Laboratory staff who pipette for hours need a self-standing electronic single-channel pipette. Hand-worked ones tire the thumb, and laid on the bench they dirty their tips. This one drives its own piston, hangs from the index finger of either hand, and parks upright with a used tip clear of the bench.

Splashes must be caught by something that the user can replace. What enters the tip must come off for cleaning without tools. The outside is wiped with 70% ethanol and meets drips, but is never immersed or autoclaved. It is a premium instrument: feel and accuracy come before cost, though cost still counts. About 10,000 are made a year.

| Need | Target or limit |
|---|---|
| Volume | 25 to 1,250 µL; steps of 0.1 µL to 999.9, 1 µL above |
| Error at 1,250 µL, by weighing water | 1% at most |
| Tips (given) | Mouth 7.4 mm, bore narrowing 0.07 mm per mm, collar 8.6 mm outside, 100 mm long, seated 9 mm deep; racks at 9 mm pitch |
| Fitting a tip | One push, 30 N at most |
| Drawing, dispensing | Thumb force 5 N at most |
| Ejecting | 12 N and 4 mm of thumb travel at most |
| Hard press on either thumb control | 20 N without harm |
| Finger support | Adjusts over 50° or more; takes a 20 N pull |
| Parked, tip fitted | 180 mm high, 290 mm long at most; base within 100 x 65 mm |
| Tip when parked | 10 to 30° below level, its end 40 mm or more above the bench |
| Stability | Stands on a 10° slope |
| Mass | 220 g at most |
| Power | USB-C, 5 V; 1,000 full transfers a charge, 5 s of drive each |
| Room | 15 to 40 °C |

## Design

**What the brief fixes**

Three loads shape the structure: up to 30 N backward on the nozzle, 20 N down on each thumb control, and 20 N up on the finger support. The drive is lightly loaded. Even 0.05 bar on a 9 mm piston is only 0.3 N, so seal friction rules. I allow 4 N, still to be tested, and choose a motor rated for 6 N.

**Design decisions**

1. **An upright grip with the nozzle thrown forward.** In a straight pipette, motor and cylinder take 80 mm, the nozzle with its tube 110 mm and the tip another 91 mm. That is 281 mm against a limit of 180 mm, with the tip on the bench. Putting the drive behind a sloping nozzle fits the length, but runs it through the index finger's place. So the drive stands in the grip, and a hose leads to a nozzle 21° below level. The tip's end is then 110.7 − 153 × sin 21° = 56 mm up on its axis.

   The price is air. A 46 mm hose of 2 mm bore adds 145 µL. A 100 mm column of water would stretch that by 1%, or 1.4 µL. All the air, about 2.2 mL after a full draw, stretches by some 22 µL, which calibration has to take out.

2. **A 9 mm piston.** It sweeps 63.6 µL/mm, so 1,250 µL takes 19.7 mm of a 20 mm stroke. With a 1 mm lead and 48 steps a turn, a sixteenth step is 0.083 µL. A 12 mm piston would make that 0.15 µL, too coarse. A 6 mm piston needs 44 mm of stroke, which lengthens both guide and cylinder by 24 mm and, with the same room for the hose above them, makes the body 206 mm high.

3. **The seal stands still and the piston slides through it.** A seal on the piston would need a precise bore over the whole stroke. A ground stainless rod is easier, and the bore of the moulded PPS cylinder never touches it. The PTFE lip is 0.08 mm under the piston's diameter. An O-ring in a 45° gland presses on the seal and holds it down.

4. **A lead screw that reaches up inside the piston.** The piston is hollow, which saves the screw's height. An arm on the acetal nut runs in a keyway of the frame and stops it turning. A finger on the arm presses the home switch below the stroke. There is 2.5 mm for blow-out, 1 mm spare above it and 1.5 mm spare below the stroke. The controller draws slightly too far and steps back, to take up the thread's play.

5. **A spring limits how hard the tip wedges.** The nozzle sits on a stainless tube that can retreat against a spring preloaded to 0.72 N/mm × 12.6 mm = 9 N. Pushing on a tip also drives the ejector sleeve back until a latch catches it. The sleeve then bottoms on its housing and takes any further push, so the taper sees about 0.72 × 15.1 = 11 N. The tip seals on a 1 mm band at the cone's end; behind it the cone is 0.03 mm smaller.

6. **Ejection is stored while fitting.** The sleeve must cross a 2 mm gap and push the tip 4 mm. A direct thumb button would travel 6 mm, beyond the limit. Here the latched spring holds 0.76 × 17.5 = 13 N, and the thumb only moves the latch, by 2.5 mm.

7. **The plunger is a switch button.** It travels 2 mm. Its pin passes the switch's closing point by 0.6 mm and stops 0.6 mm before the switch's end. The button's skirt then lands on the deck, so a hard press bypasses the switch.

8. **The finger hook turns about the plunger.** A lug in an arc slot stops it 30° each way, and a squeezed O-ring holds the setting. A 20 N pull about 40 mm from the axis levers on the ring's front edge and lifts the cap's roof with 20 × (40 + 9) / (17 + 9) = 38 N. Hook and cap are therefore PA6-GF30, and the roof's root is rounded to R3.

9. **Drips are led past the joints.** Shell and cover lap over the base's lip. The charging opening has a sill that falls outward and a frame wall behind it. The main board lies lowest, so it should be varnished.

10. **What enters the tip comes off.** A PP insert with a porous filter sits in the nozzle's mouth. The PVDF nozzle unscrews from an M3 thread, while flats keep its tube from turning.

**Making 10,000 a year**

- Moulds pay at this volume. Base, shell, cover and deck are PC-ABS. Frame, cap, hook and keypad clamp are PA6-GF30. Buttons, nut and nozzle housing are acetal, for sliding or press fits.
- The base is drawn 40° from upright, because its front leans back over the core.
- The guides in deck and nozzle housing are moulded small and reamed. Nozzle and cylinder are tapped after moulding.
- Piston and nozzle tube are turned and ground; the seal is turned. The latch is stamped and tumbled; the button pin is cold headed.
- The silicone keypad is pressed, with carbon-printed feet under its keys.
- Bought: stepper with screw, 450 mAh cell, display, switches, hose and fitting, O-rings, clips, filter and 20 tapping screws.

**Assembly**

1. Press the piston into the nut, run the nut onto the screw, and screw the motor to the frame.
2. Add seal, O-ring, cylinder, hose fitting, main board and cushioned cell.
3. Fit the front shell. Slide in the finished nozzle unit and push on the hose while the top is open.
4. Build deck, hook, cap, plunger and trigger board as one unit and screw it in. Press the eject button onto the latch, which the nozzle tube backs.
5. Close the rear cover. Fit display and keypad in the base, plug them in, and screw the base on.
6. Add nozzle and insert, test for leaks, and calibrate by weighing water.

**Check against the brief**

| Target | Verdict |
|---|---|
| 25 to 1,250 µL | Met: 63.6 × 20 = 1,272 µL, and 64 µL more in the 1 mm spare above, against 1,250 + 22 µL for the air's stretch |
| Steps of 0.1 µL | To be tested: 0.083 µL if sixteenth steps hold against seal friction |
| 1% error | To be tested |
| Tip fit | Met by size: 6.8 mm cone end, same taper, 9 mm deep |
| 9 mm racks | To be tested: the 10 mm sleeve end overlaps neighbouring collars by 0.3 mm. It comes down only to rim level, but must shrink below 2 × (9 − 4.3) = 9.4 mm to clear them |
| Fitting, 30 N | To be tested: 0.76 × 18 + 0.72 × 15.1 = 25 N at the click, which leaves 5 N for friction |
| Thumb, 5 N | Met: 3 N of spring and about 0.4 N of switch |
| Ejecting, 12 N and 4 mm | Travel met, 2.5 mm. Force to be tested: 5.4 N of spring and about 4 N of latch friction |
| 20 N press | To be tested; both controls end on solid stops |
| Finger support | 60°, met. The 20 N pull is to be tested: it acts behind the cap's two screws. If the cap pivots on its bosses' front edges, they see up to 38 × 30.7 / 2.2 = 530 N between them, so their hold must be worked out first |
| Parked size | Met: about 158 mm high, 262 mm long, base 88 x 57 mm |
| Tip when parked | Met: 21°, 55 mm clear |
| 10° slope | To be tested; sideways it holds if the centre of mass is below about 130 mm |
| Mass | Not shown yet: the lift is put at 1.9 N, or 194 g, but pieces, leads and board components must still be added up |
| USB-C | Opening and room for the socket provided; charging to be tested |
| 1,000 transfers | To be tested: 1,000 × 5 s × 0.2 A = 0.28 Ah of 0.45 Ah, the rest for electronics |
| Replaceable splash guard, nozzle off by hand | Provided; grip and force to be tested |
| Ethanol, drips, 15 to 40 °C | Drips not met until the heel's vent slits are shielded or moved; the rest to be tested |
| Cost | Not costed |

Two weak spots stay open. The body is not watertight: the vent slits in its heel face upward and must be shielded or moved. And the ejector sleeve stays in it when the nozzle is cleaned; the buyer must say whether wiping it in place is enough.

design.py (build123d, millimetres) builds the pieces and their assembly, and ends with product, the parts list, where each made piece names the folder of its shop programs. Its other words: bodies: what moves as one, the first standing still; joins: how the copies of a body hold; joints: a tree, each at 0 in the pose drawn; after: joints that move first; holds_by: the pair that keeps a setting, or hand, or load; loose: taken away before the rest moves; stops: copies that meet at the end of a range; couples: gears, screws, belts and cables; followers: pushed along until they touch; springs: their two ends; cables: drawn only; order: each copy with the way it comes from, and how far; show: about six seconds of the product at work; along: threaded on before the wire is fixed; prop: only held or worked on; limbs: a latch, tab or flap that bends as part of its piece; yearly: how many are made in a year; spec: the ratings, loads, sizes and flows of such a product; harnesses: wires and cables with their ends, holds and runs, cut to length. Part 1 of 2:

FILE: design.py
"""Self-standing electronic single-channel pipette, 25 to 1,250 microlitres."""
from functools import cache
from math import cos, degrees, radians, sin, tan

from build123d import *


WALL, SEAM, DRAFT = 2, 0.2, 0.6
PILOT, CLEAR, HEAD, BOSS, BITE = 1.7, 2.4, 4.6, 4.4, 5.6  # holes and bosses for 2.2 tapping screws

# Body
NOSE_X, NOSE_Z, NOSE_R, SLOPE = -47, 110.7, 10.5, 21
NOSE_T = 4.5  # the ring inside the nose that stops the sleeve
NOZZLE = Plane((NOSE_X, 0, NOSE_Z), x_dir=(0, 0, 1), z_dir=(1, 0, 0)).rotated((0, -SLOPE, 0))  # z runs back along the nozzle
CHIN, BROW = (NOZZLE.from_local_coords((r, 0, 0)) for r in (-NOSE_R, NOSE_R))
ROWS = [  # from the floor, up the grip and round into the nose: front x z, widest x z, half width, rear x z, fullness front and rear
    (-35, 0, 6.5, 0, 25, 32, 0, 0.4, 0.85),
    (-38, 8, 6, 8, 27, 40, 8, 0.4, 0.85),
    (-40.5, 15, 4.5, 15, 28, 51, 15, 0.39, 0.82),
    (-41, 22, 2, 22, 28.5, 48.5, 22, 0.39, 0.74),
    (-40.5, 29, 0, 29, 28.5, 44, 29, 0.39, 0.66),
    (-39.5, 35, 0, 35, 28, 33.5, 35, 0.41, 0.59),
    (-38.5, 42, 1, 42, 24.5, 24, 42, 0.47, 0.55),
    (-35.5, 50, 3, 50, 21, 22.5, 50, 0.53, 0.55),
    (-31.5, 60, 5, 60, 19.5, 23.5, 60, 0.55, 0.55),
    (-24.5, 70, 6.5, 71, 18.5, 25, 71, 0.55, 0.55),
    (-22, 80, 8, 83, 18, 26, 83, 0.55, 0.55),
    (-22.5, 88.5, 9, 96, 18, 27, 96, 0.55, 0.55),
    (-24, 95.5, 8.5, 108, 18, 27.5, 109, 0.58, 0.55),
    (-25.5, 99.5, 7.5, 118, 17.7, 28, 122, 0.62, 0.55),
    (-27, 100.5, 6.5, 124, 17.5, 28.5, 134, 0.65, 0.6),
    (-28.2, 100.6, 5, 127.5, 17.3, 29, 141.5, 0.66, 0.62),
    (-29.4, 100.7, 2.5, 129, 17.1, 18.5, 144, 0.65, 0.63),
    (-30.6, 100.7, -1, 128.5, 16.8, 9, 149, 0.64, 0.62),
    (-31.8, 100.7, -5, 127, 16.5, -0.5, 146, 0.63, 0.62),
    (-33.2, 100.7, -11, 124.5, 16, -12.5, 150, 0.61, 0.59),
    (-35.5, 100.7, -20, 121, 15, -24, 137, 0.59, 0.58),
    (-39, 100.8, -33, 116, 13, -38, 130.5, 0.57, 0.56),
    (CHIN.X, CHIN.Z, NOSE_X, NOSE_Z, NOSE_R, BROW.X, BROW.Z, 0.55, 0.55)]
BASE_SEAM = [(-30, 70), (-26, 70), (-24.5, 67), (-23.5, 57), (-22.3, 47), (-19.5, 39.5), (-14, 34.8), (-6.5, 31.7), (0.5, 28), (7, 22), (17, 13.5), (28, 9.8), (39, 10.8), (54, 12)]
REAR_SEAM = [(0, 20), (0.3, 36), (2.8, 48), (5.5, 63), (7.7, 79), (8.8, 95), (8.6, 110), (6.8, 124), (3.5, 138), (2, 143)]
CAP_SEAM = [(-42, 132.5), (-38, 129.5), (-33, 126), (-26, 124), (-20, 125.5), (-15, 130.4), (-9.5, 135.5), (-3, 137.5), (3.5, 138), (8, 138)]
HEEL_EDGE = (30, 10.2)  # x z from which the base's rim is blunt
BASE_DRAW = 40  # the base leaves its mould, and goes on, at this angle from upright
DRAW = Vector(sin(radians(BASE_DRAW)), 0, cos(radians(BASE_DRAW)))
LIP, LIP_IN, REBATE_IN, LIP_Z = 1.1, 1.05, 0.95, (32, 136)  # step joint of shell and cover
BASE_WALL, BASE_LIP, BASE_LIP_IN, BASE_LIP_TO = 2.4, 1.4, 1.2, (26, 0, 10)  # shell and cover lap over it, up to the overhanging heel, so that drips stay outside
NUBS = (7.3, 9.5, 11.4, 13)  # rows at which the rear cover has grip nubs
VENT = [(19.5, 35), (13, 31.5)]  # y z of the slits in the heel

# Keypad and display
KEYS = Plane((-32.7, 0, 38.5), x_dir=(0, 0, 1), z_dir=(-1, 0, 0)).rotated((0, 12, 0))
PAD, PAD_FLANGE, KEY_BOARD = (24.5, 8.7), (26, 10), (24, 8)  # half axes
KEY_AT = {"down": (-16.5, 3.2), "select": (0, 4.5), "up": (16.5, 3.2)}  # place and radius
PAD_BACK, KEY_TRAVEL, WEB, PAD_SQUEEZE, THIN_BOARD = -3.2, 0.8, 1.8, 0.3, 1
CLAMP_BACK, CLAMP_T, CLAMP_DEPTH, CLAMP_Y = PAD_BACK - THIN_BOARD, 1.5, 6, 12.6  # it backs the key board and squeezes the pad's flange
CLAMP_SEAT = Plane(KEYS.from_local_coords((-1, 0, -7.5)), x_dir=(0, 1, 0), z_dir=DRAW)  # its screws lie along the base's draw
CLAMP_WINDOWS = [(-18, 0, 6, 8.4), (-8, -4.5, 4, 2.6)]  # place and size, for the key board's socket and resistor
DISPLAY = Plane((-16.5, -23.4, 17.3), x_dir=(1, 0, 0), z_dir=(0, -1, 0)).rotated((5, 0, 0)).rotated((0, 0, -23))
DISH, OPENING, LCD, LCD_DEPTH = (19.5, 12), (24.5, 13), (28, 16.5, 2.8), 4.7

# Top
DECK_Z, DECK_TOP, HOOK_T, ROOF_Z, ROOF_R, ROOF_RING = 138.2, 140, 2.4, 142.7, 17, 21.4
HOOK_Z, HOOK_R, HOOK_SWING, HOOK_POSE = 140.15, 9, 30, 16
HOOK_LUG, RING_SEAT = (12, 7), (13.7, 1.5)  # stop lug: radius, half angle; seat that squeezes the friction ring 20% on the socket
ROOF_ROOT, ROOT_R = 3.3, 3  # the cap's roof holds the hook down; its root is rounded
HOOK_SWEEP = [(2, -6.5), (10, -17.3), (10, 17.3), (2, 6.5)]  # room for the hook's neck at both ends of its swing
HOOK_PATH = [(17, 141.35, 19), (20.5, 141.9, 21), (23.5, 143.6, 22.5), (27, 146, 23), (31.5, 148, 23), (37, 149.2, 23), (43, 149, 23), (49, 147.4, 23), (55, 144.4, 23),
             (60.5, 140.2, 23), (64.5, 135.5, 23), (66.8, 131.5, 22.5), (68.5, 127.5, 19.5), (69.4, 124.8, 14.5), (69.9, 123.3, 9), (70.1, 122.7, 4.5)]  # radius, height, width
STEM_D, SOCKET_D, SOCKET_Z, TRIGGER_TRAVEL = 8, 11.4, (DECK_Z, 139.7, 144), 2  # socket: underside, floor, top
THUMB = [(150, 4, 4), (151.8, 4.6, 4.4), (153.4, 6.8, 5.8), (154.6, 9.5, 7.3), (156, 10.3, 8), (157.5, 9.8, 7.5), (158.6, 8.5, 6.3)]  # height, half axes
HOLLOW_Z, HOLLOW_R = 156.7, 24  # the thumb's hollow
PIN_D, PIN_BORE, PIN_L, PIN_HEAD, PIN_GRIP = 2.5, 2.6, 17, (4.5, 1), 4
STEM_ROOF, STEM_BORE = SOCKET_Z[0] + PIN_L - PIN_GRIP, 6.1
PIN_GUIDE, STEM_KEY = (4.6, STEM_ROOF - TRIGGER_TRAVEL - 0.2), (1.4, 143)  # width and top of the pin's guide, and of the rib that keys the stem
SWITCH, SWITCH_TRAVEL, PRESSED = (4.2, 3.6, 1.9), 1.5, 0.9  # the switches close at 0.3, which leaves 0.6 to spare each way
SWITCH_H = SWITCH[2] + SWITCH_TRAVEL
TRIGGER_Z = SOCKET_Z[0] - PIN_HEAD[1] - TRIGGER_TRAVEL + PRESSED - SWITCH_H
RIB_Y, RIB_T = 7.6, 1.6  # the deck's ribs
CAP_SCREWS, TRIGGER_SCREWS = [(-11.5, 4.5), (-11.5, -4.5)], [(4, 7), (4, -7)]

# Nozzle unit, along the nozzle from the nose
SLEEVE_END, SLEEVE_R, SLEEVE_TAIL, SLEEVE_SEAT, SLEEVE_TRAVEL, OVERTRAVEL = -51, 8, 39, 2, 6, 0.5
COLLAR, COLLAR_AT = (9.6, 9.05), (NOSE_T + SLEEVE_TRAVEL, NOSE_T + SLEEVE_TRAVEL + 1.5)  # half axes; it lands on 56 mm2 inside the nose
CONE_D, CONE_L, TAPER, SEATED, TIP_GAP, TIP_L = 6.8, 13, 0.07, 9, 2, 100  # tip cone 1000 and tip 1000
CONE_END = SLEEVE_END - TIP_GAP - SEATED
BAND, BAND_RELIEF = (1.3, 2.1), 0.03  # the tip seals on a band at the cone's end, which 10 N can seat; the rest only steadies it
NOZZLE_BACK, NOZZLE_TRAVEL = -30, 4  # the sleeve still latches with a tip that seats 1.5 short, and clears one that seats 1.5 deep
INSERT_SEAT, INSERT_L, INSERT_FLANGE, INSERT_PRESS = (4.5, 4.2, 8), 7.5, (6, 1), 0.04  # seat: mouth, floor, depth; only the insert's thin skirt grips, with 4 N
FILTER, FILTER_AT = (3.5, 2.5), 2.5
GUIDE_D, TUBE_D, TUBE_BORE, TUBE_NECK, TUBE_FROM, TUBE_END = 4, 3.95, 1.2, 3, -46, 47.5  # the ground tube runs in a reamed guide
THREAD_D, PITCH, THREAD_TO, TAPPED_TO, RING_ROOT, RING_TO = 3, 0.5, -40, -48, 2.4, -38  # the nozzle's M3, and the seat of its O-ring, squeezed 20%
BARB, BARB_NECK, HOSE_BORE = (2.4, 2, 2.4, 4.6), 2.1, 2  # for a 3 x 2 hose: crest; ends of cone, land and neck
CLIP, SPRING_CLIP, CLIP_T, GROOVE_W = (2.3, 6), (3.2, 7), 0.6, 0.65  # groove and outside of DIN 6799 2.3 and 3.2
HOUSING_FROM, HOUSING_BACK, HOUSING_R, GUIDE_FROM, RIBS_FROM = 13, 41, 9.6, 8, 24
LATCH = Plane(NOZZLE.from_local_coords((0, 0, LATCH_AT := 31)), x_dir=NOZZLE.z_dir, z_dir=NOZZLE.x_dir)
LATCH_T, LATCH_STEM, LATCH_HEAD, LATCH_R, LATCH_PLAY = 1.5, 3, 6.4, 0.5, 0.2  # a flat T, whose two wings catch the sleeve
GUIDE_TO, KEYWAY_FROM = LATCH_AT - (LATCH_T + LATCH_PLAY) / 2, LATCH_AT + (LATCH_T + LATCH_PLAY) / 2  # the walls of the latch's slot
FLATS, FLATS_FROM = 3.1, KEYWAY_FROM - NOZZLE_TRAVEL  # they keep the tube from turning while the nozzle is unscrewed, and end its travel
LATCH_FOOT, LATCH_WING, LATCH_UP, LATCH_SEAT, LATCH_COLLAR, EJECT_ROOF, LATCH_TOP = 4.5, 7.2, 7.9, 10.2, 14.5, 20, 21.3  # heights over the nozzle's axis
LATCH_TRAVEL = LATCH_FOOT - TUBE_D / 2  # lets go at 1.8; the nozzle tube stops the latch, and backs it while the button is pressed on
TEETH, TOOTH, TOOTH_R, TOOTH_BITE = 3, (1.2, 0.3), 0.1, 0.2  # barbs on each edge of the latch's stem, which bite into the button; pitch and depth
EJECT, EJECT_Z = (14.5, 13.5), (13.2, 23)

# Drive
DRIVE_X, MOTOR, MOTOR_Z, MOTOR_EARS, SCREW_D, LEAD, SCREW_L = 5, (20, 14), 25, 12.5, 4, 1, 33
PISTON_D, PISTON_L, PISTON_BORE, PISTON_HOLLOW = 9, 37.5, 6.5, 33
STROKE, BLOW_OUT = 20, 2.5  # 63.6 microlitres a millimetre, 1.3 a step of 7.5 degrees
HOMING, HEADROOM = 1.5, 1  # spare travel: below the stroke, to take up the thread's play and to close the home switch at 0.9; above the blow-out
NUT_FLOOR, NUT_H, NUT_THREAD = 1, 5, 8  # the piston's knurled tail is pressed in down to the floor
NUT_Z = MOTOR_Z + 1 + HOMING + STROKE
PLATE_Z, FRAME_TOP, SPIGOT, FINGER_X = MOTOR_Z + WALL, 58, 1.2, -12.7  # the spigot centres the cylinder and carries the seal
SEAL_D, SEAL_H, SEAL_RIM, SEAL_FLANGE, GLAND = 10, 3.2, 13, 0.8, 2.1  # a 45 degree gland squeezes the O-ring 18%, onto the seal's lip and its flange
SEAL_BORE = (PISTON_D + 0.1, PISTON_D - 0.08)  # at the flange and at the lip, which grips the piston
CYLINDER_L, ROOF_T, PORT_L, PORT_LEAN = NUT_Z + NUT_FLOOR + PISTON_L + BLOW_OUT + HEADROOM - FRAME_TOP, 1.8, 4, 30  # the port leans back, which eases the hose's bend
PORT = Plane((-0.6, 0, CYLINDER_L)).rotated((0, PORT_LEAN, 0)).offset(PORT_L)
FITTING, FITTING_HEX, FITTING_THREAD = Plane(Pos(DRIVE_X, 0, FRAME_TOP) * PORT.location), (4.5, 2.2), 3  # an M3 barbed fitting; the hexagon's height takes in its sealing ring
BOARD_Z, BOARD_T, BATTERY, BATTERY_AT = 5.2, 1.2, (8, 32, 20), (21.8, 0, 11.6)
CUSHION, CUSHION_R, CUSHION_GAP = (8, 12, 2), 1, 1.35  # foam, squeezed by a third; it leaves the cell room to swell
LEGS, BOARD_LEG = [(DRIVE_X, 18), (DRIVE_X, -18), (-15, 0)], (30, 0)
USB_X, USB_Y, USB_SHELL, USB_PLUG = -6, 19.5, (9.3, 3.5), (12.8, 7.2)  # USB-C: the mouth's place, room for the socket's shell and for the plug's grip
USB_Z, USB_FACE = BOARD_Z + BOARD_T + 1.7, Plane((USB_X, USB_Y + SEAM + 0.05, BOARD_Z), z_dir=Vector(0, 1, 0) - DRAW * tan(radians(DRAFT)))
FRAME_SCREWS, FRAME_FACE = [(8.7, 76), (-8.7, 76)], (-11.8, -10)  # y z; x of the two faces
NOSE_SCREWS, NOSE_FACE = [(12, 117), (-12, 117)], (-8, -6, -4)
COVER_SCREWS = [(20, 133.5), (34, 24.5)]  # x z


@cache
def row(u):
    """The rows blended smoothly; u counts rows."""
    rows = [[2 * a - b for a, b in zip(ROWS[0], ROWS[1])], *ROWS, [2 * a - b for a, b in zip(ROWS[-1], ROWS[-2])]]
    i = max(0, min(int(u), len(ROWS) - 2))
    t = u - i
    shares = ((1 - t) ** 3, 3 * t**3 - 6 * t * t + 4, -3 * t**3 + 3 * t * t + 3 * t + 1, t**3)
    return [sum(s * v for s, v in zip(shares, column)) / 6 for column in zip(*rows[i:i + 4])]


def spot(u, v):
    """A point of the body's right side; v runs from -1 at the front through 0 at the widest line to 1 at the rear."""
    fx, fz, mx, mz, half, rx, rz, front, rear = row(u)
    x, z, full = (fx, fz, front) if v < 0 else (rx, rz, rear)
    t = 1 - abs(v)
    b = ((1 - t) ** 3, 3 * t * (1 - t) ** 2, 3 * t * t * (1 - t), t**3)
    out = b[0] + b[1] + b[2] * full
    return Vector(mx + (x - mx) * out, half * (b[1] * (0.55 + full) / 2 + b[2] + b[3]), mz + (z - mz) * out)


def under(u, v, depth):
    """The point that lies depth under the skin; the floor and the nose stay flat."""
    inward = (spot(u, v + 1e-4) - spot(u, v - 1e-4)).cross(spot(u + 1e-4, v) - spot(u - 1e-4, v)).normalized()
    end = {0: Vector(0, 0, 1), len(ROWS) - 1: NOZZLE.z_dir}.get(u, Vector())
    inward -= end * inward.dot(end)
    p = spot(u, v) + inward * (depth / inward.length**2)
    return Vector(p.X, p.Y * (abs(v) < 1), p.Z)


@cache
def skin(depth=0):
    """The whole body, or the body less a skin of that depth."""
    points = [[under(i / 4, j / 16, depth) for j in range(-16, 17)] for i in range(4 * len(ROWS) - 3)]
    side = Face.make_surface_from_array_of_points(points, tol=0.03, min_deg=3)
    ends = [Face(Wire([edge, edge.mirror(Plane.XZ)])) for edge in side.edges() if edge.center().Y > 1]
    return Solid(Shell([side, side.mirror(Plane.XZ), *ends]))


def across(curve, corners, shift=(0, 0)):
    """A region of the side view, bounded by a seam and some far corners, drawn through the whole width."""
    with BuildPart() as region:
        with BuildSketch(Plane((shift[0], 0, shift[1]), x_dir=(1, 0, 0), z_dir=(0, -1, 0))):
            with BuildLine():
                Spline(*curve)
                Polyline(curve[-1], *corners, curve[0])
            make_face()
        extrude(amount=80, both=True)
    return region.part


def base_side(grow=0):
    return across(BASE_SEAM, [(99, 30), (99, -60), (-99, -60), (-99, 70)], (grow, grow))


def rear_side(shift=0):
    return across(REAR_SEAM, [(2, 199), (99, 199), (99, -60), (0, -60)], (shift, 0))


def cap_side(grow=0):
    return across(CAP_SEAM, [(99, 138), (99, 199), (-42, 199)], (0, -grow))


def base_plug(depth, start, end, further=0):
    """What lies deeper than depth under the skin at the base's seam, carried along the base's draw."""
    seam = Face.extrude(Edge.make_spline([Vector(x, -40, z) + DRAW * start for x, z in BASE_SEAM]), (0, 80, 0))
    plug = Solid.extrude(skin(depth).intersect(seam)[0], DRAW * (end - start))
    return plug.split(Plane(BASE_LIP_TO, z_dir=DRAW.cross(Vector(0, 1, 0))).offset(-further))


def base_rebate(grow=0):
    return base_plug(BASE_LIP_IN - 0.1 - grow, 0, BASE_LIP + SEAM + grow, SEAM + grow)


def slab(z0, z1):
    return Solid.make_box(300, 300, z1 - z0, Plane((-150, -150, z0)))


def pin(at, way, d, length, draft=DRAFT):
    """A round boss or hole, d across at its start; it narrows by the draft, or widens if that is negative."""
    plane = Plane(at, z_dir=way)
    return Solid.make_cone(d / 2, d / 2 - length * tan(radians(draft)), length, plane) if draft else Solid.make_cylinder(d / 2, length, plane)


def turned(*profile):
    """A round piece from its (radius, height) corners."""
    with BuildPart() as piece:
        with BuildSketch(Plane.XZ):
            Polygon(*profile, align=None)
        revolve(axis=Axis.Z)
    return piece.part


UP, DOWN, FRONT, REAR = (0, 0, 1), (0, 0, -1), (-1, 0, 0), (1, 0, 0)


@cache
def room():
    return skin(WALL).split(Plane.XY.offset(WALL)) - pin(NOZZLE.offset(NOSE_T).origin, -NOZZLE.z_dir, 30, 8, 0)


def heel_edge():
    """What would be a feather edge round the base's heel."""
    with BuildPart() as feather:
        with Locations((HEEL_EDGE[0], 0, HEEL_EDGE[1])):
            Box(30, 70, 4, align=(Align.MIN, Align.CENTER, Align.MIN))
        extrude(skin().intersect(Face.make_rect(120, 120, Plane.XY.offset(HEEL_EDGE[1] + 0.05)))[0], amount=5, dir=UP, both=True, mode=Mode.SUBTRACT)
    return feather.part


def make_base():
    with BuildPart() as seat:  # flat behind the display
        with BuildSketch(DISPLAY.offset(-LCD_DEPTH)):
            with Locations((-10, -10)):
                Rectangle(LCD[0] + 22, LCD[1] + 22)
        extrude(amount=10)
    with BuildPart() as bezel:  # oval dish round the opening, both drawn along Y
        for y, grow in ((-8, -1.5), (2, 1)):
            with BuildSketch(Pos(0, -y, 0) * DISPLAY.location):
                Ellipse(DISH[0] + grow, DISH[1] + grow)
        loft()
        add(skin(REBATE_IN), mode=Mode.SUBTRACT)
        for y, grow in ((1, -0.2), (-6, 1.2)):
            with BuildSketch(Pos(0, y, 0) * DISPLAY.offset(-LCD_DEPTH).location):
                RectangleRounded(OPENING[0] + grow, OPENING[1] + grow, 0.6)
        loft()
    with BuildPart() as bosses:  # for the keypad's clamp
        with BuildSketch(CLAMP_SEAT):
            SlotCenterPoint((CLAMP_Y + 3, 0), (CLAMP_Y, 0), BOSS - 0.2)
            mirror(about=Plane.YZ)
        extrude(amount=-20, taper=-DRAFT)
    with BuildPart() as collar:  # leads from the opening to the frame's wall round the socket
        left, right, top = USB_X - USB_PLUG[0] / 2 - 1.2, USB_X + USB_PLUG[0] / 2 + 1.2, USB_Z + USB_PLUG[1] / 2 + 1.2
        with BuildSketch(Plane.XZ.offset(-USB_Y)):
            Polygon((right, 0), (right, top), (left, top), (left - top, 0), align=None)
        extrude(amount=-10)
        split(bisect_by=USB_FACE)
    with BuildPart() as port:  # its sill drains outward
        for y, drop in ((USB_Y - 0.5, 0), (USB_Y + 9, 3)):
            with BuildSketch(Plane((USB_X, y, USB_Z - drop / 2), x_dir=REAR, z_dir=(0, 1, 0))):
                RectangleRounded(USB_PLUG[0] + drop / 10, USB_PLUG[1] + 1.1 * drop, 2.5)
        loft()
    domes = [Pos(x, y) * turned((0, 1), (7.4, 1), (3.4, BOARD_Z), (0, BOARD_Z)) for x, y in LEGS]
    with BuildPart() as base:
        add(skin())
        fillet(base.faces().sort_by(Axis.Z)[0].edges(), 1.5)
        add(base_side(), mode=Mode.INTERSECT)
        split(bisect_by=KEYS, keep=Keep.BOTTOM)
        add(skin(BASE_WALL).split(Plane.XY.offset(WALL)).split(KEYS.offset(-WALL), Keep.BOTTOM).cut(seat.part, bosses.part, collar.part, *domes), mode=Mode.SUBTRACT)
        add(base_plug(BASE_LIP_IN, -SEAM, BASE_LIP) - Pos(-DRAW) * base_plug(BASE_WALL - 0.15, -SEAM, BASE_LIP + 2, 1))
        add([bezel.part, port.part, heel_edge()], mode=Mode.SUBTRACT)
        with BuildSketch(KEYS.offset(1)):
            Ellipse(PAD[0] + 0.1, PAD[1] + 0.1)
        extrude(amount=-WALL - 1.5, mode=Mode.SUBTRACT)
        add([pin(CLAMP_SEAT.from_local_coords((y, 0)), -DRAW, PILOT, BITE + 1.5, 0) for y in (CLAMP_Y, -CLAMP_Y)], mode=Mode.SUBTRACT)
        for x, y in LEGS:  # conical seats and square holes, which the slanted draw can form
            add(pin((x, y, BOARD_Z - 1.8), DOWN, HEAD, 4, -BASE_DRAW - 2), mode=Mode.SUBTRACT)
            with Locations((x, y, BOARD_Z)):
                Box(CLEAR, CLEAR, 5, mode=Mode.SUBTRACT)
    return base.part


def make_front_shell():
    with BuildPart() as bosses:
        for x, (y, z) in [(FRAME_FACE[0], p) for p in FRAME_SCREWS] + [(NOSE_FACE[0], p) for p in NOSE_SCREWS]:
            with BuildSketch(Plane.YZ.offset(x)):
                SlotCenterPoint((y * 1.4, z), (y, z), BOSS - 0.2)
            extrude(amount=-32, taper=-1)
        add(skin(LIP_IN), mode=Mode.INTERSECT)
    with BuildPart() as shell:
        add(skin())
        fillet(shell.faces().sort_by(Axis.X)[0].edges(), 1.2)
        add([base_side(SEAM), cap_side(), rear_side(-SEAM)], mode=Mode.SUBTRACT)
        add(skin(LIP_IN) & ((rear_side(-1) - rear_side(LIP)) & slab(*LIP_Z)))
        add(base_rebate(), mode=Mode.SUBTRACT)
        add(room(), mode=Mode.SUBTRACT)
        add(bosses.part)
        add(pin(NOZZLE.offset(-1).origin, NOZZLE.z_dir, 2 * SLEEVE_R + 0.6, NOSE_T + 1.5, 0), mode=Mode.SUBTRACT)
        add([pin((FRAME_FACE[0], *p), FRONT, PILOT, BITE, 0) for p in FRAME_SCREWS], mode=Mode.SUBTRACT)
        add([pin((NOSE_FACE[0], *p), FRONT, PILOT, BITE + 0.6, 0) for p in NOSE_SCREWS], mode=Mode.SUBTRACT)
    return shell.part


HEEL = Plane((39, 0, 12.2)).rotated((0, -7, 0))
COVER_TOP = Plane((3.5, 0, DECK_Z - 0.05)).rotated((0, DRAFT, 0))


def make_rear_cover():
    with BuildPart() as bosses:
        edge = Vector(BATTERY_AT) + (-BATTERY[0] / 2, 0, BATTERY[2] + CUSHION_GAP)
        with BuildSketch(Plane(edge, x_dir=(0, 1, 0), z_dir=REAR)):  # a shelf with a lead-in, and its rib, hold the battery down by its cushion
            Rectangle(CUSHION[1], 1.8, align=(Align.CENTER, Align.MIN))
            Rectangle(1.4, 10, align=(Align.CENTER, Align.MIN))
        extrude(amount=22, taper=-DRAFT)
        split(bisect_by=Plane(edge + (0, 0, 0.8), z_dir=(1, 0, 2)))
        add([pin((x, 0, z), REAR, HEAD + 2.6, 18, -DRAFT) for x, z in COVER_SCREWS])
        add(skin(LIP_IN), mode=Mode.INTERSECT)
    with BuildPart() as cover:
        add(skin())
        add(rear_side(SEAM), mode=Mode.INTERSECT)
        add(base_side(SEAM), mode=Mode.SUBTRACT)
        add(base_rebate(), mode=Mode.SUBTRACT)
        add(skin(REBATE_IN) & ((rear_side(-1) - rear_side(LIP + SEAM)) & slab(LIP_Z[0] - 0.5, DECK_TOP)), mode=Mode.SUBTRACT)
        for p in (under(u, 0.5, 4.6) for u in NUBS):
            with Locations(p, (p.X, -p.Y, p.Z)):
                Sphere(5)
        add(room(), mode=Mode.SUBTRACT)
        extrude(room().intersect(Face.make_rect(120, 120, HEEL))[0], amount=-3, dir=UP, mode=Mode.SUBTRACT)  # no feather edge inside the heel
        add(bosses.part)
        split(bisect_by=COVER_TOP, keep=Keep.BOTTOM)
        for x, z in COVER_SCREWS:
            add([pin((x, 0, z), REAR, CLEAR, 3, 0), pin((x + 1.8, 0, z), REAR, HEAD, 16, -DRAFT)], mode=Mode.SUBTRACT)
        add(vents(), mode=Mode.SUBTRACT)
    return cover.part


def vents():
    with BuildPart() as slits:
        with BuildSketch(Plane.YZ.offset(14)):
            SlotArc(Edge.make_line(*VENT), 1)
            mirror(about=Plane.YZ)
        extrude(amount=30, taper=-DRAFT)
    return slits.part


def make_top_cap():
    with BuildPart() as bosses:
        add([pin((x, y, DECK_TOP), UP, BOSS, 9, -DRAFT) for x, y in CAP_SCREWS])
        add(pin((0, 0, ROOF_Z), UP, ROOF_RING, 7, -DRAFT))
        add(skin(LIP_IN), mode=Mode.INTERSECT)
    with BuildPart() as slot:  # the hook swings in it
        with BuildSketch(Plane.XY.offset(130)):
            with Locations((ROOF_ROOT, 0)):
                Rectangle(40, 50, align=(Align.MIN, Align.CENTER))
        extrude(amount=25, taper=DRAFT)
        add(pin((0, 0, ROOF_Z), UP, 2 * ROOF_R, 15, 5), mode=Mode.SUBTRACT)
        fillet(slot.edges().filter_by(Axis.Y).sort_by_distance((ROOF_ROOT, 0, ROOF_Z))[0], ROOT_R)
        with BuildSketch(Plane.XY.offset(ROOF_Z)):
            Polygon(*HOOK_SWEEP, align=None)
        extrude(amount=-ROOT_R - 1, taper=-DRAFT)
    with BuildPart() as cap:
        add(skin())
        add(cap_side(-SEAM), mode=Mode.INTERSECT)
        add(room(), mode=Mode.SUBTRACT)
        add(bosses.part)
        add([slot.part, pin((0, 0, ROOF_Z), DOWN, 2 * HOOK_R + 0.6, 5, -DRAFT)], mode=Mode.SUBTRACT)
        add(Pos(0, 0, ROOF_Z) * turned((0, -1), (6, -1), (6, 0.9), (9, 3.6), (11, 7), (0, 7)), mode=Mode.SUBTRACT)  # well round the plunger
        add(eject_opening(), mode=Mode.SUBTRACT)
        add([pin((x, y, DECK_TOP), UP, PILOT, BITE - 0.3, 0) for x, y in CAP_SCREWS], mode=Mode.SUBTRACT)
    return cap.part


def eject_opening():
    """It flares into a scoop behind the button."""
    with BuildPart() as opening:
        for height, back, grow in ((12.5, -0.3, 0.5), (26, 3, 3.5)):
            with BuildSketch(LATCH.offset(height)):
                with Locations((back, 0)):
                    RectangleRounded(EJECT[0] + 2 * grow, EJECT[1] + grow, 5.8)
        loft()
    return opening.part


LEG_BACK = Plane((NOSE_FACE[2] - 0.03, 0, NOSE_SCREWS[0][1]), z_dir=REAR).rotated((0, DRAFT, 0))


def make_deck():
    x, z = COVER_SCREWS[0]
    y, h = NOSE_SCREWS[0]
    sweep = HOOK_SWING + HOOK_LUG[1] - 0.7
    track = Edge.make_circle(HOOK_LUG[0], Plane.XY, -sweep, sweep)
    with BuildPart() as legs:
        with BuildSketch(Plane.YZ.offset(NOSE_FACE[1])):
            Polygon((6, h - 3), (y + 2.3, h - 3), (y + 2.3, h + 1.5), (9.7, DECK_Z - 1.3), (9.8, DECK_Z), (5.8, DECK_Z), align=None)
            mirror(about=Plane.YZ)
        extrude(amount=3)
        split(bisect_by=LEG_BACK, keep=Keep.BOTTOM)
    with BuildPart() as ribs:  # carry the cap's pull to the legs
        with BuildSketch(Plane.XY.offset(DECK_Z)):
            with Locations((-3.7, RIB_Y), (-3.7, -RIB_Y)):
                Rectangle(14.6, RIB_T)
        extrude(amount=-4.5, taper=1)
        split(bisect_by=Plane((-10.2, 0, DECK_Z), z_dir=(1, 0, 0.8)))
    with BuildPart() as gussets:  # the ribs run on down the backs of the legs
        with BuildSketch(Plane.XY.offset(DECK_Z)):
            with Locations((-1, RIB_Y), (-1, -RIB_Y)):
                Rectangle(9, RIB_T)
        extrude(amount=-23, taper=1)
        split(bisect_by=Plane((2, 0, DECK_Z), z_dir=(-1, 0, 0.25)))
    with BuildPart() as deck:
        add(skin() & slab(DECK_Z, DECK_TOP))
        split(bisect_by=Plane.YZ.offset(3.7))
        with BuildSketch(Plane.XY.offset(DECK_Z)):
            Polygon((4, -10.5), (4, 10.5), (-7, 10.1), (-14, 6.5), (-14, -6.5), (-7, -10.1), align=None)
        extrude(amount=DECK_TOP - DECK_Z)
        add(pin((0, 0, DECK_TOP), DOWN, RING_SEAT[0] + 0.3, 0.4, 0), mode=Mode.SUBTRACT)  # room for the friction ring
        add(pin((0, 0, SOCKET_Z[0]), UP, SOCKET_D, SOCKET_Z[2] - SOCKET_Z[0], 1))
        add([legs.part, ribs.part, gussets.part])
        with BuildSketch(Plane.XY.offset(DECK_Z)):  # lug for the cover's screw
            with Locations((x, 0)):
                Rectangle(BITE + 1, BOSS, align=(Align.MAX, Align.CENTER))
        extrude(amount=z - 2.3 - DECK_Z, taper=DRAFT)
        add([pin((a, b, DECK_Z), DOWN, BOSS + 0.1, DECK_Z - TRIGGER_Z, 1) for a, b in TRIGGER_SCREWS])
        add([pin((a, b, TRIGGER_Z), UP, PILOT, BITE + 0.4, 0) for a, b in TRIGGER_SCREWS], mode=Mode.SUBTRACT)
        add([pin((a, b, DECK_Z), UP, CLEAR, 2, 0) for a, b in CAP_SCREWS], mode=Mode.SUBTRACT)
        add([pin((NOSE_FACE[1] - 1, *p), REAR, CLEAR, 4, 0) for p in NOSE_SCREWS] + [pin((x, 0, z), FRONT, PILOT, BITE - 0.2, 0)], mode=Mode.SUBTRACT)
        add(pin((0, 0, SOCKET_Z[1]), UP, STEM_D + 0.3, 6, -DRAFT), mode=Mode.SUBTRACT)
        add(pin((0, 0, SOCKET_Z[1]), UP, PIN_GUIDE[0], PIN_GUIDE[1] - SOCKET_Z[1]))
        add(pin((0, 0, SOCKET_Z[0]), UP, PIN_BORE, PIN_L, 0), mode=Mode.SUBTRACT)
        with BuildSketch(Plane.XY.offset(SOCKET_Z[1])):
            with Locations((0, STEM_BORE / 2)):
                Rectangle(STEM_KEY[0], 1.5, align=(Align.CENTER, Align.MIN))
        extrude(amount=STEM_KEY[1] - SOCKET_Z[1], taper=DRAFT)
        with BuildSketch(Plane.XY.offset(DECK_Z)):  # a floor keeps drips off the trigger board
            SlotArc(track, 5.3)
        extrude(amount=-1.3)
        with BuildSketch(Plane.XY.offset(DECK_Z)):  # its ends stop the hook
            SlotArc(track, 2.7)
        extrude(amount=2, mode=Mode.SUBTRACT)
    return deck.part


def make_finger_hook():
    path = [Vector(r, 0, z) for r, z, _ in HOOK_PATH]
    with BuildPart() as hook:
        for i, (_, _, width) in enumerate(HOOK_PATH):
            way = path[min(i + 1, len(path) - 1)] - path[max(i - 1, 0)]
            with BuildSketch(Plane(path[i], x_dir=(0, 1, 0), z_dir=way)):
                SlotOverall(width, min(HOOK_T - 0.4 + 0.4 * i, 3))
        loft()
        with BuildSketch(Plane.XY.offset(HOOK_Z)):
            Circle(HOOK_R)
            Polygon((6, -4.8), (18, -10), (18, 10), (6, 4.8), align=None)
            Circle(SOCKET_D / 2 + 0.15, mode=Mode.SUBTRACT)
        extrude(amount=HOOK_T)
        add(pin((0, 0, HOOK_Z), UP, *RING_SEAT, 0), mode=Mode.SUBTRACT)
        with BuildSketch(Plane.XY.offset(HOOK_Z)):
            SlotArc(Edge.make_circle(HOOK_LUG[0], Plane.XY, -HOOK_LUG[1], HOOK_LUG[1]), 2.4)
        extrude(amount=-1.8)
    return hook.part


def make_plunger_button():
    bottom = SOCKET_Z[1] + TRIGGER_TRAVEL
    with BuildPart() as button:
        for z, a, b in THUMB:
            with BuildSketch(Plane.XY.offset(z)):
                Ellipse(a, b) if a > b else Circle(a)
        loft()
        add(pin((0, 0, THUMB[0][0]), DOWN, STEM_D, THUMB[0][0] - bottom))
        with Locations((0, 0, HOLLOW_Z + HOLLOW_R)):
            Cylinder(HOLLOW_R, 30, rotation=(90, 0, 0), mode=Mode.SUBTRACT)
        add([pin((0, 0, bottom), UP, STEM_BORE, STEM_ROOF - bottom), pin((0, 0, STEM_ROOF), UP, PIN_D - 0.06, PIN_GRIP, 0)], mode=Mode.SUBTRACT)  # the pin is pressed in to the floor
        with BuildSketch(Plane.XY.offset(bottom)):  # slot for the deck's rib
            Rectangle(STEM_KEY[0] + 0.25, STEM_D, align=(Align.CENTER, Align.MIN))
        extrude(amount=STEM_KEY[1] + TRIGGER_TRAVEL + 0.2 - bottom, taper=DRAFT, mode=Mode.SUBTRACT)
    return button.part


def make_eject_button():
    boss, top = LATCH_TOP - PIN_GRIP, Plane.XY.offset(EJECT_Z[1]).rotated((0, -12, 0))
    with BuildPart() as button:
        with BuildSketch(Plane.XY.offset(EJECT_Z[0])):
            RectangleRounded(*EJECT, 5.5)
        with BuildSketch(Plane.XY.offset(EJECT_Z[1] + 3)):
            RectangleRounded(EJECT[0] - 1, EJECT[1] - 1, 5)
        loft()
        split(bisect_by=top, keep=Keep.BOTTOM)
        fillet(button.faces().filter_by(top).edges(), 2.5)
        add(turned((0, 12), (4.6, 12), (4.2, EJECT_ROOF), (2.6, EJECT_ROOF), (2.5, boss), (0, boss)), mode=Mode.SUBTRACT)
        with BuildSketch(Plane.XY.offset(boss)):  # the latch is pressed in to the floor
            Rectangle(LATCH_T - 0.08, LATCH_STEM - 2 * TOOTH_BITE)
        extrude(amount=PIN_GRIP, mode=Mode.SUBTRACT)
    return button.part


PIN_PROFILE = [(0, -PIN_HEAD[1]), (PIN_HEAD[0] / 2 - 0.2, -PIN_HEAD[1]), (PIN_HEAD[0] / 2, 0.2 - PIN_HEAD[1]), (PIN_HEAD[0] / 2, 0),
               (PIN_D / 2, 0), (PIN_D / 2, PIN_L - 0.3), (PIN_D / 2 - 0.2, PIN_L), (0, PIN_L)]


def make_button_pin():
    return turned(*PIN_PROFILE)


def latch_outline(play=0, foot=LATCH_FOOT):
    """Across and up. The shoulders slope with the sleeve's bore, so that each wing lets go over its whole width."""
    stem, head = (LATCH_STEM + play) / 2, (LATCH_HEAD + play) / 2
    right = [(head, foot), (head, LATCH_WING), (stem, LATCH_UP), (stem, LATCH_TOP)]
    return right + [(-y, h) for y, h in reversed(right)]


def latch_blank():
    """The outline with its barbs: across, up and the corner's radius."""
    (pitch, depth), stem = TOOTH, LATCH_STEM / 2
    right = [(y, h, LATCH_R) for y, h in latch_outline()[:3]] + [(stem, LATCH_TOP - (TEETH + 1) * pitch, LATCH_R)]
    right += [(y, LATCH_TOP - i * pitch, TOOTH_R) for i in range(TEETH, 0, -1) for y in (stem - depth, stem)] + [(stem - depth, LATCH_TOP, LATCH_R)]
    return right + [(-y, h, r) for y, h, r in reversed(right)]


def make_latch():
    with BuildPart() as latch:
        with BuildSketch() as outline:
            Polygon(*[(y, h) for y, h, _ in latch_blank()], align=None)
            for y, h, r in latch_blank():
                fillet(outline.vertices().sort_by_distance((y, h, 0))[0], r)
        extrude(amount=LATCH_T)
    return latch.part


def make_ejector_sleeve():
    catch, window = LATCH_AT + LATCH_T / 2, LATCH_T + OVERTRAVEL + 0.1
    with BuildPart() as sleeve:
        add(turned((4, SLEEVE_END), (5, SLEEVE_END), (5.4, SLEEVE_END + 0.5), (SLEEVE_R, 0), (SLEEVE_R + 0.1, COLLAR_AT[0]), (7.9, COLLAR_AT[1]),
                   (7.6, SLEEVE_TAIL), (6.42, SLEEVE_TAIL), (6.05, SLEEVE_SEAT), (5, SLEEVE_SEAT), (4.14, -38)))
        with BuildSketch(Plane.XY.offset(COLLAR_AT[0])):
            Ellipse(*COLLAR)
            Circle(7, mode=Mode.SUBTRACT)
        extrude(amount=COLLAR_AT[1] - COLLAR_AT[0])
        with Locations((0, 0, catch)):  # a window for the latch's wings, its twin for the latch's way in, and a slot for the stem
            Box(20, LATCH_HEAD + 2 * LATCH_PLAY, window, align=(Align.CENTER, Align.CENTER, Align.MAX), mode=Mode.SUBTRACT)
            Box(10, LATCH_STEM + LATCH_PLAY, SLEEVE_TAIL - catch, align=(Align.MIN, Align.CENTER, Align.MIN), mode=Mode.SUBTRACT)
    return sleeve.part


def latch_way():
    """The slot that guides the latch, and widens below the axis to let it in."""
    with BuildPart() as way:
        with BuildSketch(Plane((0, 0, LATCH_AT), x_dir=(0, 1, 0), z_dir=DOWN)):
            Polygon(*latch_outline(LATCH_PLAY, 0), align=None)
        extrude(amount=(LATCH_T + LATCH_PLAY) / 2, both=True)
        extrude(way.faces().sort_by(Axis.X)[0], amount=HOUSING_R + 1, taper=-DRAFT)
    return way.part


def make_nozzle_housing():
    floor, to_unit = SLEEVE_TAIL + OVERTRAVEL, NOZZLE.location.inverse()
    with BuildPart() as ears:
        with BuildSketch(Plane.XY.offset(30)):
            for y, z in NOSE_SCREWS:
                p = NOZZLE.to_local_coords(Vector(NOSE_FACE[0] + 1, y, z))
                SlotArc(Edge.make_line((p.X, p.Y * 0.93), (p.X / 2.5, p.Y / 2)), 6)
                with Locations((p.X, p.Y)):
                    SlotOverall(CLEAR + 0.7, CLEAR, mode=Mode.SUBTRACT)
        extrude(amount=20)
        plate = to_unit * Solid.make_box(NOSE_FACE[1] - NOSE_FACE[0], 60, 60, Plane((NOSE_FACE[0], -30, 90)))
        add(plate + Pos(-1, 0, HOUSING_BACK - 1) * block(3, 18, 2), mode=Mode.INTERSECT)
    with BuildPart() as lugs:  # they seat the housing's front in the nose
        with BuildSketch(Plane.YZ):
            with Locations((0, HOUSING_FROM)):
                Rectangle(3, 2, align=(Align.CENTER, Align.MIN))
        extrude(amount=16, both=True, taper=DRAFT)
        add(to_unit * room(), mode=Mode.INTERSECT)
    with BuildPart() as housing:
        add([pin((0, 0, HOUSING_BACK), DOWN, 2 * HOUSING_R, HOUSING_BACK - HOUSING_FROM), ears.part, lugs.part])
        add([pin((LATCH_SEAT, 0, LATCH_AT), FRONT, 8.4, 3, -1), pin((LATCH_COLLAR, 0, LATCH_AT), FRONT, 5.5, 5, -1)])
        add(pin((0, 0, floor), DOWN, 15.5, 30, -DRAFT), mode=Mode.SUBTRACT)
        add([pin((0, 0, floor), DOWN, 7.2, floor - GUIDE_FROM), pin((0, 0, floor), DOWN, 8.6, floor - RIBS_FROM - 1)])
        with BuildSketch(Plane.XY.offset(floor)):  # the ejector spring bears on these ribs, and the upper one guides the latch's foot
            for angle in (0, 60, 120):
                Rectangle(12, 1.5, rotation=angle)
        extrude(amount=RIBS_FROM - floor, taper=DRAFT)
        add(pin((0, 0, LATCH_AT), DOWN, GUIDE_D, LATCH_AT, 0), mode=Mode.SUBTRACT)
        with BuildSketch(Plane.XY.offset(LATCH_AT)):
            Circle(GUIDE_D / 2 + 0.1)
            Rectangle(GUIDE_D + 1, FLATS + 0.15, mode=Mode.INTERSECT)
        extrude(amount=HOUSING_BACK - LATCH_AT, taper=-DRAFT, mode=Mode.SUBTRACT)
        add(latch_way(), mode=Mode.SUBTRACT)
    return housing.part


def nozzle_profile(bore):
    """The nozzle's outside and the insert's seat, closed by the corners of its bore from the back."""
    (mouth, floor, depth), cone = INSERT_SEAT, lambda z, less=0: ((CONE_D + TAPER * z - less) / 2, CONE_END + z)
    return [(floor / 2, CONE_END + depth), (mouth / 2, CONE_END), (CONE_D / 2 - 0.2, CONE_END), cone(0.3), cone(BAND[0]), cone(BAND[1], BAND_RELIEF), cone(CONE_L, BAND_RELIEF),
            (3.65, NOZZLE_BACK), (GUIDE_D / 2 + 0.3, NOZZLE_BACK), *bore, (1.15, CONE_END + depth)]


def make_nozzle():
    return turned(*nozzle_profile([(GUIDE_D / 2, NOZZLE_BACK - 0.8), (GUIDE_D / 2, THREAD_TO), (THREAD_D / 2, THREAD_TO), (THREAD_D / 2, TAPPED_TO), ((THREAD_D - PITCH) / 2, TAPPED_TO)]))


def make_nozzle_insert():
    """Its mouth has the taper of a tip's point, which wedges in it and draws it out."""
    (mouth, floor, depth), (rim, proud), cup = INSERT_SEAT, INSERT_FLANGE, FILTER[0] / 2 - 0.045
    end = (mouth - (mouth - floor) * INSERT_L / depth + INSERT_PRESS) / 2
    return turned((0.85, -proud), (rim / 2 - 0.3, -proud), (rim / 2, 0.3 - proud), (rim / 2, 0), (end + 0.07, 0), (end, INSERT_L), (cup + 0.07, INSERT_L),
                  (cup, FILTER_AT + FILTER[1]), (cup, FILTER_AT), (cup - 0.25, FILTER_AT), (0.74, FILTER_AT - 0.7))


def barb(end):
    """The corners of a hose barb, from its end down to the foot of its neck."""
    crest, cone, land, foot = BARB
    return [(HOSE_BORE / 2 - 0.05, end), (crest / 2, end - cone), (crest / 2, end - land), (BARB_NECK / 2, end - land), (BARB_NECK / 2, end - foot)]


def make_nozzle_tube():
    r, neck, thread = TUBE_D / 2, TUBE_NECK / 2, THREAD_D / 2
    with BuildPart() as tube:
        add(turned(*barb(TUBE_END), (neck, TUBE_END - BARB[3]), (neck, HOUSING_BACK + GROOVE_W), (CLIP[0] / 2, HOUSING_BACK + GROOVE_W), (CLIP[0] / 2, HOUSING_BACK), (r, HOUSING_BACK),
                   (r, NOZZLE_BACK + GROOVE_W), (SPRING_CLIP[0] / 2, NOZZLE_BACK + GROOVE_W), (SPRING_CLIP[0] / 2, NOZZLE_BACK), (r, NOZZLE_BACK), (r, RING_TO),
                   (RING_ROOT / 2, RING_TO), (RING_ROOT / 2, THREAD_TO), (thread, THREAD_TO), (thread, TUBE_FROM + 0.3), (thread - 0.3, TUBE_FROM), (TUBE_BORE / 2, TUBE_FROM), (TUBE_BORE / 2, TUBE_END)))
        with Locations((0, FLATS / 2 + 1, FLATS_FROM), (0, -FLATS / 2 - 1, FLATS_FROM)):
            Box(GUIDE_D, 2, TUBE_END - FLATS_FROM, align=(Align.CENTER, Align.CENTER, Align.MIN), mode=Mode.SUBTRACT)
    return tube.part


def make_tip():
    return turned((3.7, 0), (4.3, 0), (4.2, -10), (4, -10), (3.7, -25), (0.7, -TIP_L), (0.4, -TIP_L), (3.1, -25), (3.7 - TAPER * CONE_L / 2, -CONE_L))


def frame_bore():
    """The nut's guide: a bore, and a keyway for its arm."""
    with BuildPart() as bore:
        with BuildSketch(Plane.XY.offset(FRAME_TOP - 1.6)):
            with Locations((DRIVE_X, 0)):
                Circle(5.9)
                Rectangle(1.5 - FINGER_X, 4.2, align=(Align.MAX, Align.CENTER))
        extrude(amount=-48, taper=-DRAFT)
    return bore.part


POCKET_AT, POCKET = (BATTERY_AT[0] + CUSHION_GAP / 2, *BATTERY_AT[1:]), (BATTERY[0] + CUSHION_GAP, BATTERY[1] + 0.6)


def battery_pocket():
    with BuildPart() as pocket:
        with BuildSketch(Plane(POCKET_AT)):
            Rectangle(*POCKET)
        extrude(amount=20, taper=-DRAFT)
    return pocket.part


def make_frame():
    board, (x, z) = BOARD_Z + BOARD_T, COVER_SCREWS[1]
    columns = [(DRIVE_X, y) for y in (MOTOR_EARS, -MOTOR_EARS)]
    with BuildPart() as ring:  # centres the motor
        with BuildSketch(Plane((DRIVE_X, 0, MOTOR_Z))):
            Circle(MOTOR[0] / 2 + 1.5)
            Circle(MOTOR[0] / 2 + 0.05, mode=Mode.SUBTRACT)
            Rectangle(6.6, 30, mode=Mode.SUBTRACT)
        extrude(amount=-2)
    with BuildPart() as shroud:  # keeps leads from under the nut's finger
        with BuildSketch(Plane.XY.offset(board + SWITCH_H)):
            with Locations((DRIVE_X + FINGER_X - 0.5, 0)):
                Rectangle(5.2, 7.4)
        extrude(amount=MOTOR_Z - board - SWITCH_H, taper=-DRAFT)
    with BuildPart() as wall:  # shuts the base's opening round the socket
        with BuildSketch(Plane.XY.offset(board)):
            with Locations((DRIVE_X, USB_Y)):
                Rectangle(DRIVE_X - USB_X + USB_PLUG[0] / 2 + 0.8, 1.2, align=(Align.MAX, Align.MAX))
        extrude(amount=MOTOR_Z + 1 - board, taper=-DRAFT)
        with Locations((USB_X, USB_Y, board)):
            Box(USB_SHELL[0], 4, 2 * USB_SHELL[1], mode=Mode.SUBTRACT)
    with BuildPart() as frame:
        with BuildSketch(Plane.XY.offset(MOTOR_Z)):
            with Locations((2.5, 0)):
                RectangleRounded(30, 26, 2)
            with Locations((DRIVE_X, 0)):
                SlotOverall(42, 8, rotation=90)
            with Locations(LEGS[2]):
                Circle(3.5)
        extrude(amount=WALL)
        with BuildSketch(Plane.XY.offset(PLATE_Z)):
            with Locations((DRIVE_X, 0)):
                Circle(7.9)
                Rectangle(2, 2 * MOTOR_EARS)
                Rectangle(16, 8, align=(Align.MAX, Align.CENTER))
            with Locations(*columns):
                Circle(BOSS / 2 + 0.2)
        extrude(amount=FRAME_TOP - PLATE_Z, taper=DRAFT)
        with BuildSketch(Plane.XY.offset(PLATE_Z)):
            with Locations((sum(FRAME_FACE) / 2, 0)):
                Rectangle(2.8, 23.6)
        extrude(amount=FRAME_SCREWS[0][1] + 3 - PLATE_Z, taper=DRAFT)
        with BuildSketch(Plane.XY.offset(PLATE_Z)):
            with Locations(POCKET_AT[:2]):
                RectangleRounded(POCKET[0] + 3.2, POCKET[1] + 3.2, 1.5)
        extrude(amount=BATTERY_AT[2] - 1.6 - PLATE_Z, taper=DRAFT)
        with BuildSketch(Plane.XY.offset(PLATE_Z)):
            with Locations((x, 0)):
                Rectangle(7, BOSS, align=(Align.MAX, Align.CENTER))
        extrude(amount=-5, taper=DRAFT)
        add([ring.part, shroud.part, wall.part, pin((DRIVE_X, 0, FRAME_TOP), UP, SEAL_D + 2 * GLAND - 0.1, SPIGOT, 0)])
        add([pin((a, b, board), UP, BOSS - 0.2, MOTOR_Z - board, -DRAFT) for a, b in [*LEGS, BOARD_LEG]])
        add([frame_bore(), battery_pocket(), pin((DRIVE_X, 0, FRAME_TOP + SPIGOT), DOWN, PISTON_D + 0.5, 4, 0)], mode=Mode.SUBTRACT)
        add([pin((a, b, board), UP, PILOT, BITE + 1.6, 0) for a, b in [*LEGS, BOARD_LEG]], mode=Mode.SUBTRACT)
        add([pin((a, b, h), way, PILOT, BITE + 0.8, 0) for a, b in columns for h, way in ((MOTOR_Z, UP), (FRAME_TOP, DOWN))], mode=Mode.SUBTRACT)
        add([pin((FRAME_FACE[0] - 1, *p), REAR, CLEAR, 4, 0) for p in FRAME_SCREWS] + [pin((x, 0, z), FRONT, PILOT, BITE, 0)], mode=Mode.SUBTRACT)
    return frame.part


def cylinder_moulding():
    top, lip, seat, seal = CYLINDER_L + ROOF_T, SEAL_D / 2, SPIGOT + SEAL_FLANGE, SPIGOT + SEAL_H
    with BuildPart() as cylinder:
        with BuildSketch():
            SlotOverall(2 * MOTOR_EARS + 5, 6, rotation=90)
            Circle(8.2)
        extrude(amount=1.8)
        add(turned((0, 0), (8.1, 0), (8, seal + 1.6), (6.7, seal + 1.6), (6.4, top), (0, top)))
        add(pin((PORT.origin.X - 0.8, 0, top), UP, 6.8, 5).split(PORT, Keep.BOTTOM))
        add(turned((0, 0), (lip + GLAND, 0), (lip + GLAND, seat), (lip + 0.15, seat + GLAND - 0.15), (lip + 0.1, seal + 0.2),
                   (4.98, seal + 0.4), (4.7, CYLINDER_L), (0, CYLINDER_L)), mode=Mode.SUBTRACT)
        add([pin((0, y, 0), UP, CLEAR, 2, 0) for y in (MOTOR_EARS, -MOTOR_EARS)], mode=Mode.SUBTRACT)
    return cylinder.part


def make_cylinder():
    return cylinder_moulding() - pin(PORT.origin, -PORT.z_dir, THREAD_D, PORT_L + 1.5, 0)


def make_piston():
    r, b = PISTON_D / 2, PISTON_BORE / 2
    return turned((b, 0), (r, 0), (r, PISTON_L - 1), (r - 0.4, PISTON_L), (0, PISTON_L), (0, PISTON_HOLLOW + b * tan(radians(20))), (b, PISTON_HOLLOW))


def make_seal():
    flange, lip = SEAL_RIM / 2, SEAL_D / 2
    return turned((SEAL_BORE[0] / 2, 0), (flange, 0), (flange, SEAL_FLANGE), (lip, SEAL_FLANGE), (lip, SEAL_H - 0.1), (SEAL_BORE[1] / 2, SEAL_H - 0.1))


def make_drive_nut():
    seat, boss, finger = PISTON_D / 2 - 0.04, PISTON_BORE / 2 - 0.15, MOTOR_Z + 1 - (BOARD_Z + BOARD_T + SWITCH_H - PRESSED)
    with BuildPart() as nut:
        add(turned((SCREW_D / 2, 0), (5.7, 0), (5.6, NUT_H), (seat + 0.2, NUT_H), (seat, NUT_H - 0.4), (seat, NUT_FLOOR), (boss, NUT_FLOOR), (boss - 0.1, NUT_THREAD), (SCREW_D / 2, NUT_THREAD)))
        with BuildSketch():
            with Locations((FINGER_X - 1.25, 0)):
                Rectangle(9, 4, align=(Align.MIN, Align.CENTER))
        extrude(amount=3)
        with BuildSketch():  # presses the home switch
            with Locations((FINGER_X, 0)):
                Rectangle(2.5, 3)
        extrude(amount=-finger, taper=DRAFT)
    return nut.part

def make_keypad():
    with BuildPart() as pad:
        with BuildSketch(Plane.XY.offset(PAD_BACK - THIN_BOARD)):
            Ellipse(*PAD_FLANGE)
        extrude(amount=THIN_BOARD - PAD_BACK - WALL + PAD_SQUEEZE)
        with BuildSketch():
            Ellipse(*PAD)
        extrude(amount=-WALL)
        with BuildSketch():  # raised band round the keys
            Rectangle(33, 5.5)
            for u, r in KEY_AT.values():
                with Locations((u, 0)):
                    Circle(r + WEB + 0.2)
        extrude(amount=0.3)
        with BuildSketch(Plane.XY.offset(PAD_BACK)):
            Ellipse(*KEY_BOARD)
        extrude(amount=-2, mode=Mode.SUBTRACT)
        with Locations((0, 0, PAD_BACK)):  # an air channel from key to key
            Box(2 * KEY_AT["up"][0], 1.2, 1, mode=Mode.SUBTRACT)
        with Locations((0, 0, 0.3)):  # a ring round the middle key
            Torus(KEY_AT["select"][1] + WEB - 0.3, 0.4)
        for u, r in KEY_AT.values():
            add(pin((u, 0, -0.2), DOWN, 2 * (r + WEB), 4, 0), mode=Mode.SUBTRACT)
            add(Pos(u, 0) * turned((0, PAD_BACK + KEY_TRAVEL), (2, PAD_BACK + KEY_TRAVEL), (r, -1), (r, 0.7), (r - 0.6, 1.2), (0, 1.4)))
    return pad.part


def make_keypad_clamp():
    """A tray, drawn square to its screws."""
    back, seat = KEYS.offset(CLAMP_BACK), CLAMP_SEAT.y_dir
    way = seat / seat.dot(back.z_dir)
    with BuildPart() as clamp:
        for start, less, slope, mode in ((0, 0, -0.02, Mode.ADD), (CLAMP_T, CLAMP_T, 0.02, Mode.SUBTRACT)):
            for depth in (start, CLAMP_DEPTH):
                with BuildSketch(Pos(way * -depth) * back.location):
                    Ellipse(*[half - less + slope * depth for half in PAD_FLANGE])
            loft(mode=mode)
        with BuildSketch(back):
            for u, y, *size in CLAMP_WINDOWS:
                with Locations((u, y)):
                    RectangleRounded(*size, 0.5)
        extrude(amount=(way * (CLAMP_T + 0.1)).length, dir=-way, mode=Mode.SUBTRACT)
        with BuildSketch(CLAMP_SEAT):
            with Locations((CLAMP_Y, 0)):
                Circle(BOSS / 2)
                Rectangle(CLAMP_Y - PAD_FLANGE[1] + 0.8, BOSS, align=(Align.MAX, Align.CENTER))
                Circle(CLEAR / 2, mode=Mode.SUBTRACT)
            mirror(about=Plane.YZ)
        extrude(amount=CLAMP_T)
    return clamp.part


def make_window():
    with BuildPart() as window:
        with BuildSketch():
            RectangleRounded(*LCD[:2], 0.6)
        extrude(amount=-1)
        with BuildSketch():
            RectangleRounded(OPENING[0] - 0.7, OPENING[1] - 0.1, 0.6)
        extrude(amount=0.8)
    return window.part


MAIN_OUTLINE = [(-25, -9.5), (-1, -19), (1, -21), (12, -21), (15, -18), (31, -14), (33, -4), (33, 4), (31, 14), (15, 18), (12, 21), (3, 21), (1.5, USB_Y), (-12.5, USB_Y), (-25, 10.5)]
TRIGGER_OUTLINE = [(-3, -6), (1, -6), (1, -10), (11, -10), (11, -1.7), (2.8, -1.7), (2.8, 1.7), (11, 1.7), (11, 10), (1, 10), (1, 6), (-3, 6)]  # the air hose rises into its notch


def board(outline, thickness, holes):
    with BuildPart() as piece:
        with BuildSketch():
            Polygon(*outline, align=None)
            with Locations(*holes):
                Circle(CLEAR / 2, mode=Mode.SUBTRACT)
        extrude(amount=thickness)
    return piece.part


def make_main_board():
    return board(MAIN_OUTLINE, BOARD_T, [*LEGS, BOARD_LEG])


def make_trigger_board():
    return board(TRIGGER_OUTLINE, THIN_BOARD, TRIGGER_SCREWS)


def make_key_board():
    with BuildPart() as piece:
        with BuildSketch():
            Ellipse(*KEY_BOARD)
        extrude(amount=THIN_BOARD)
    return piece.part
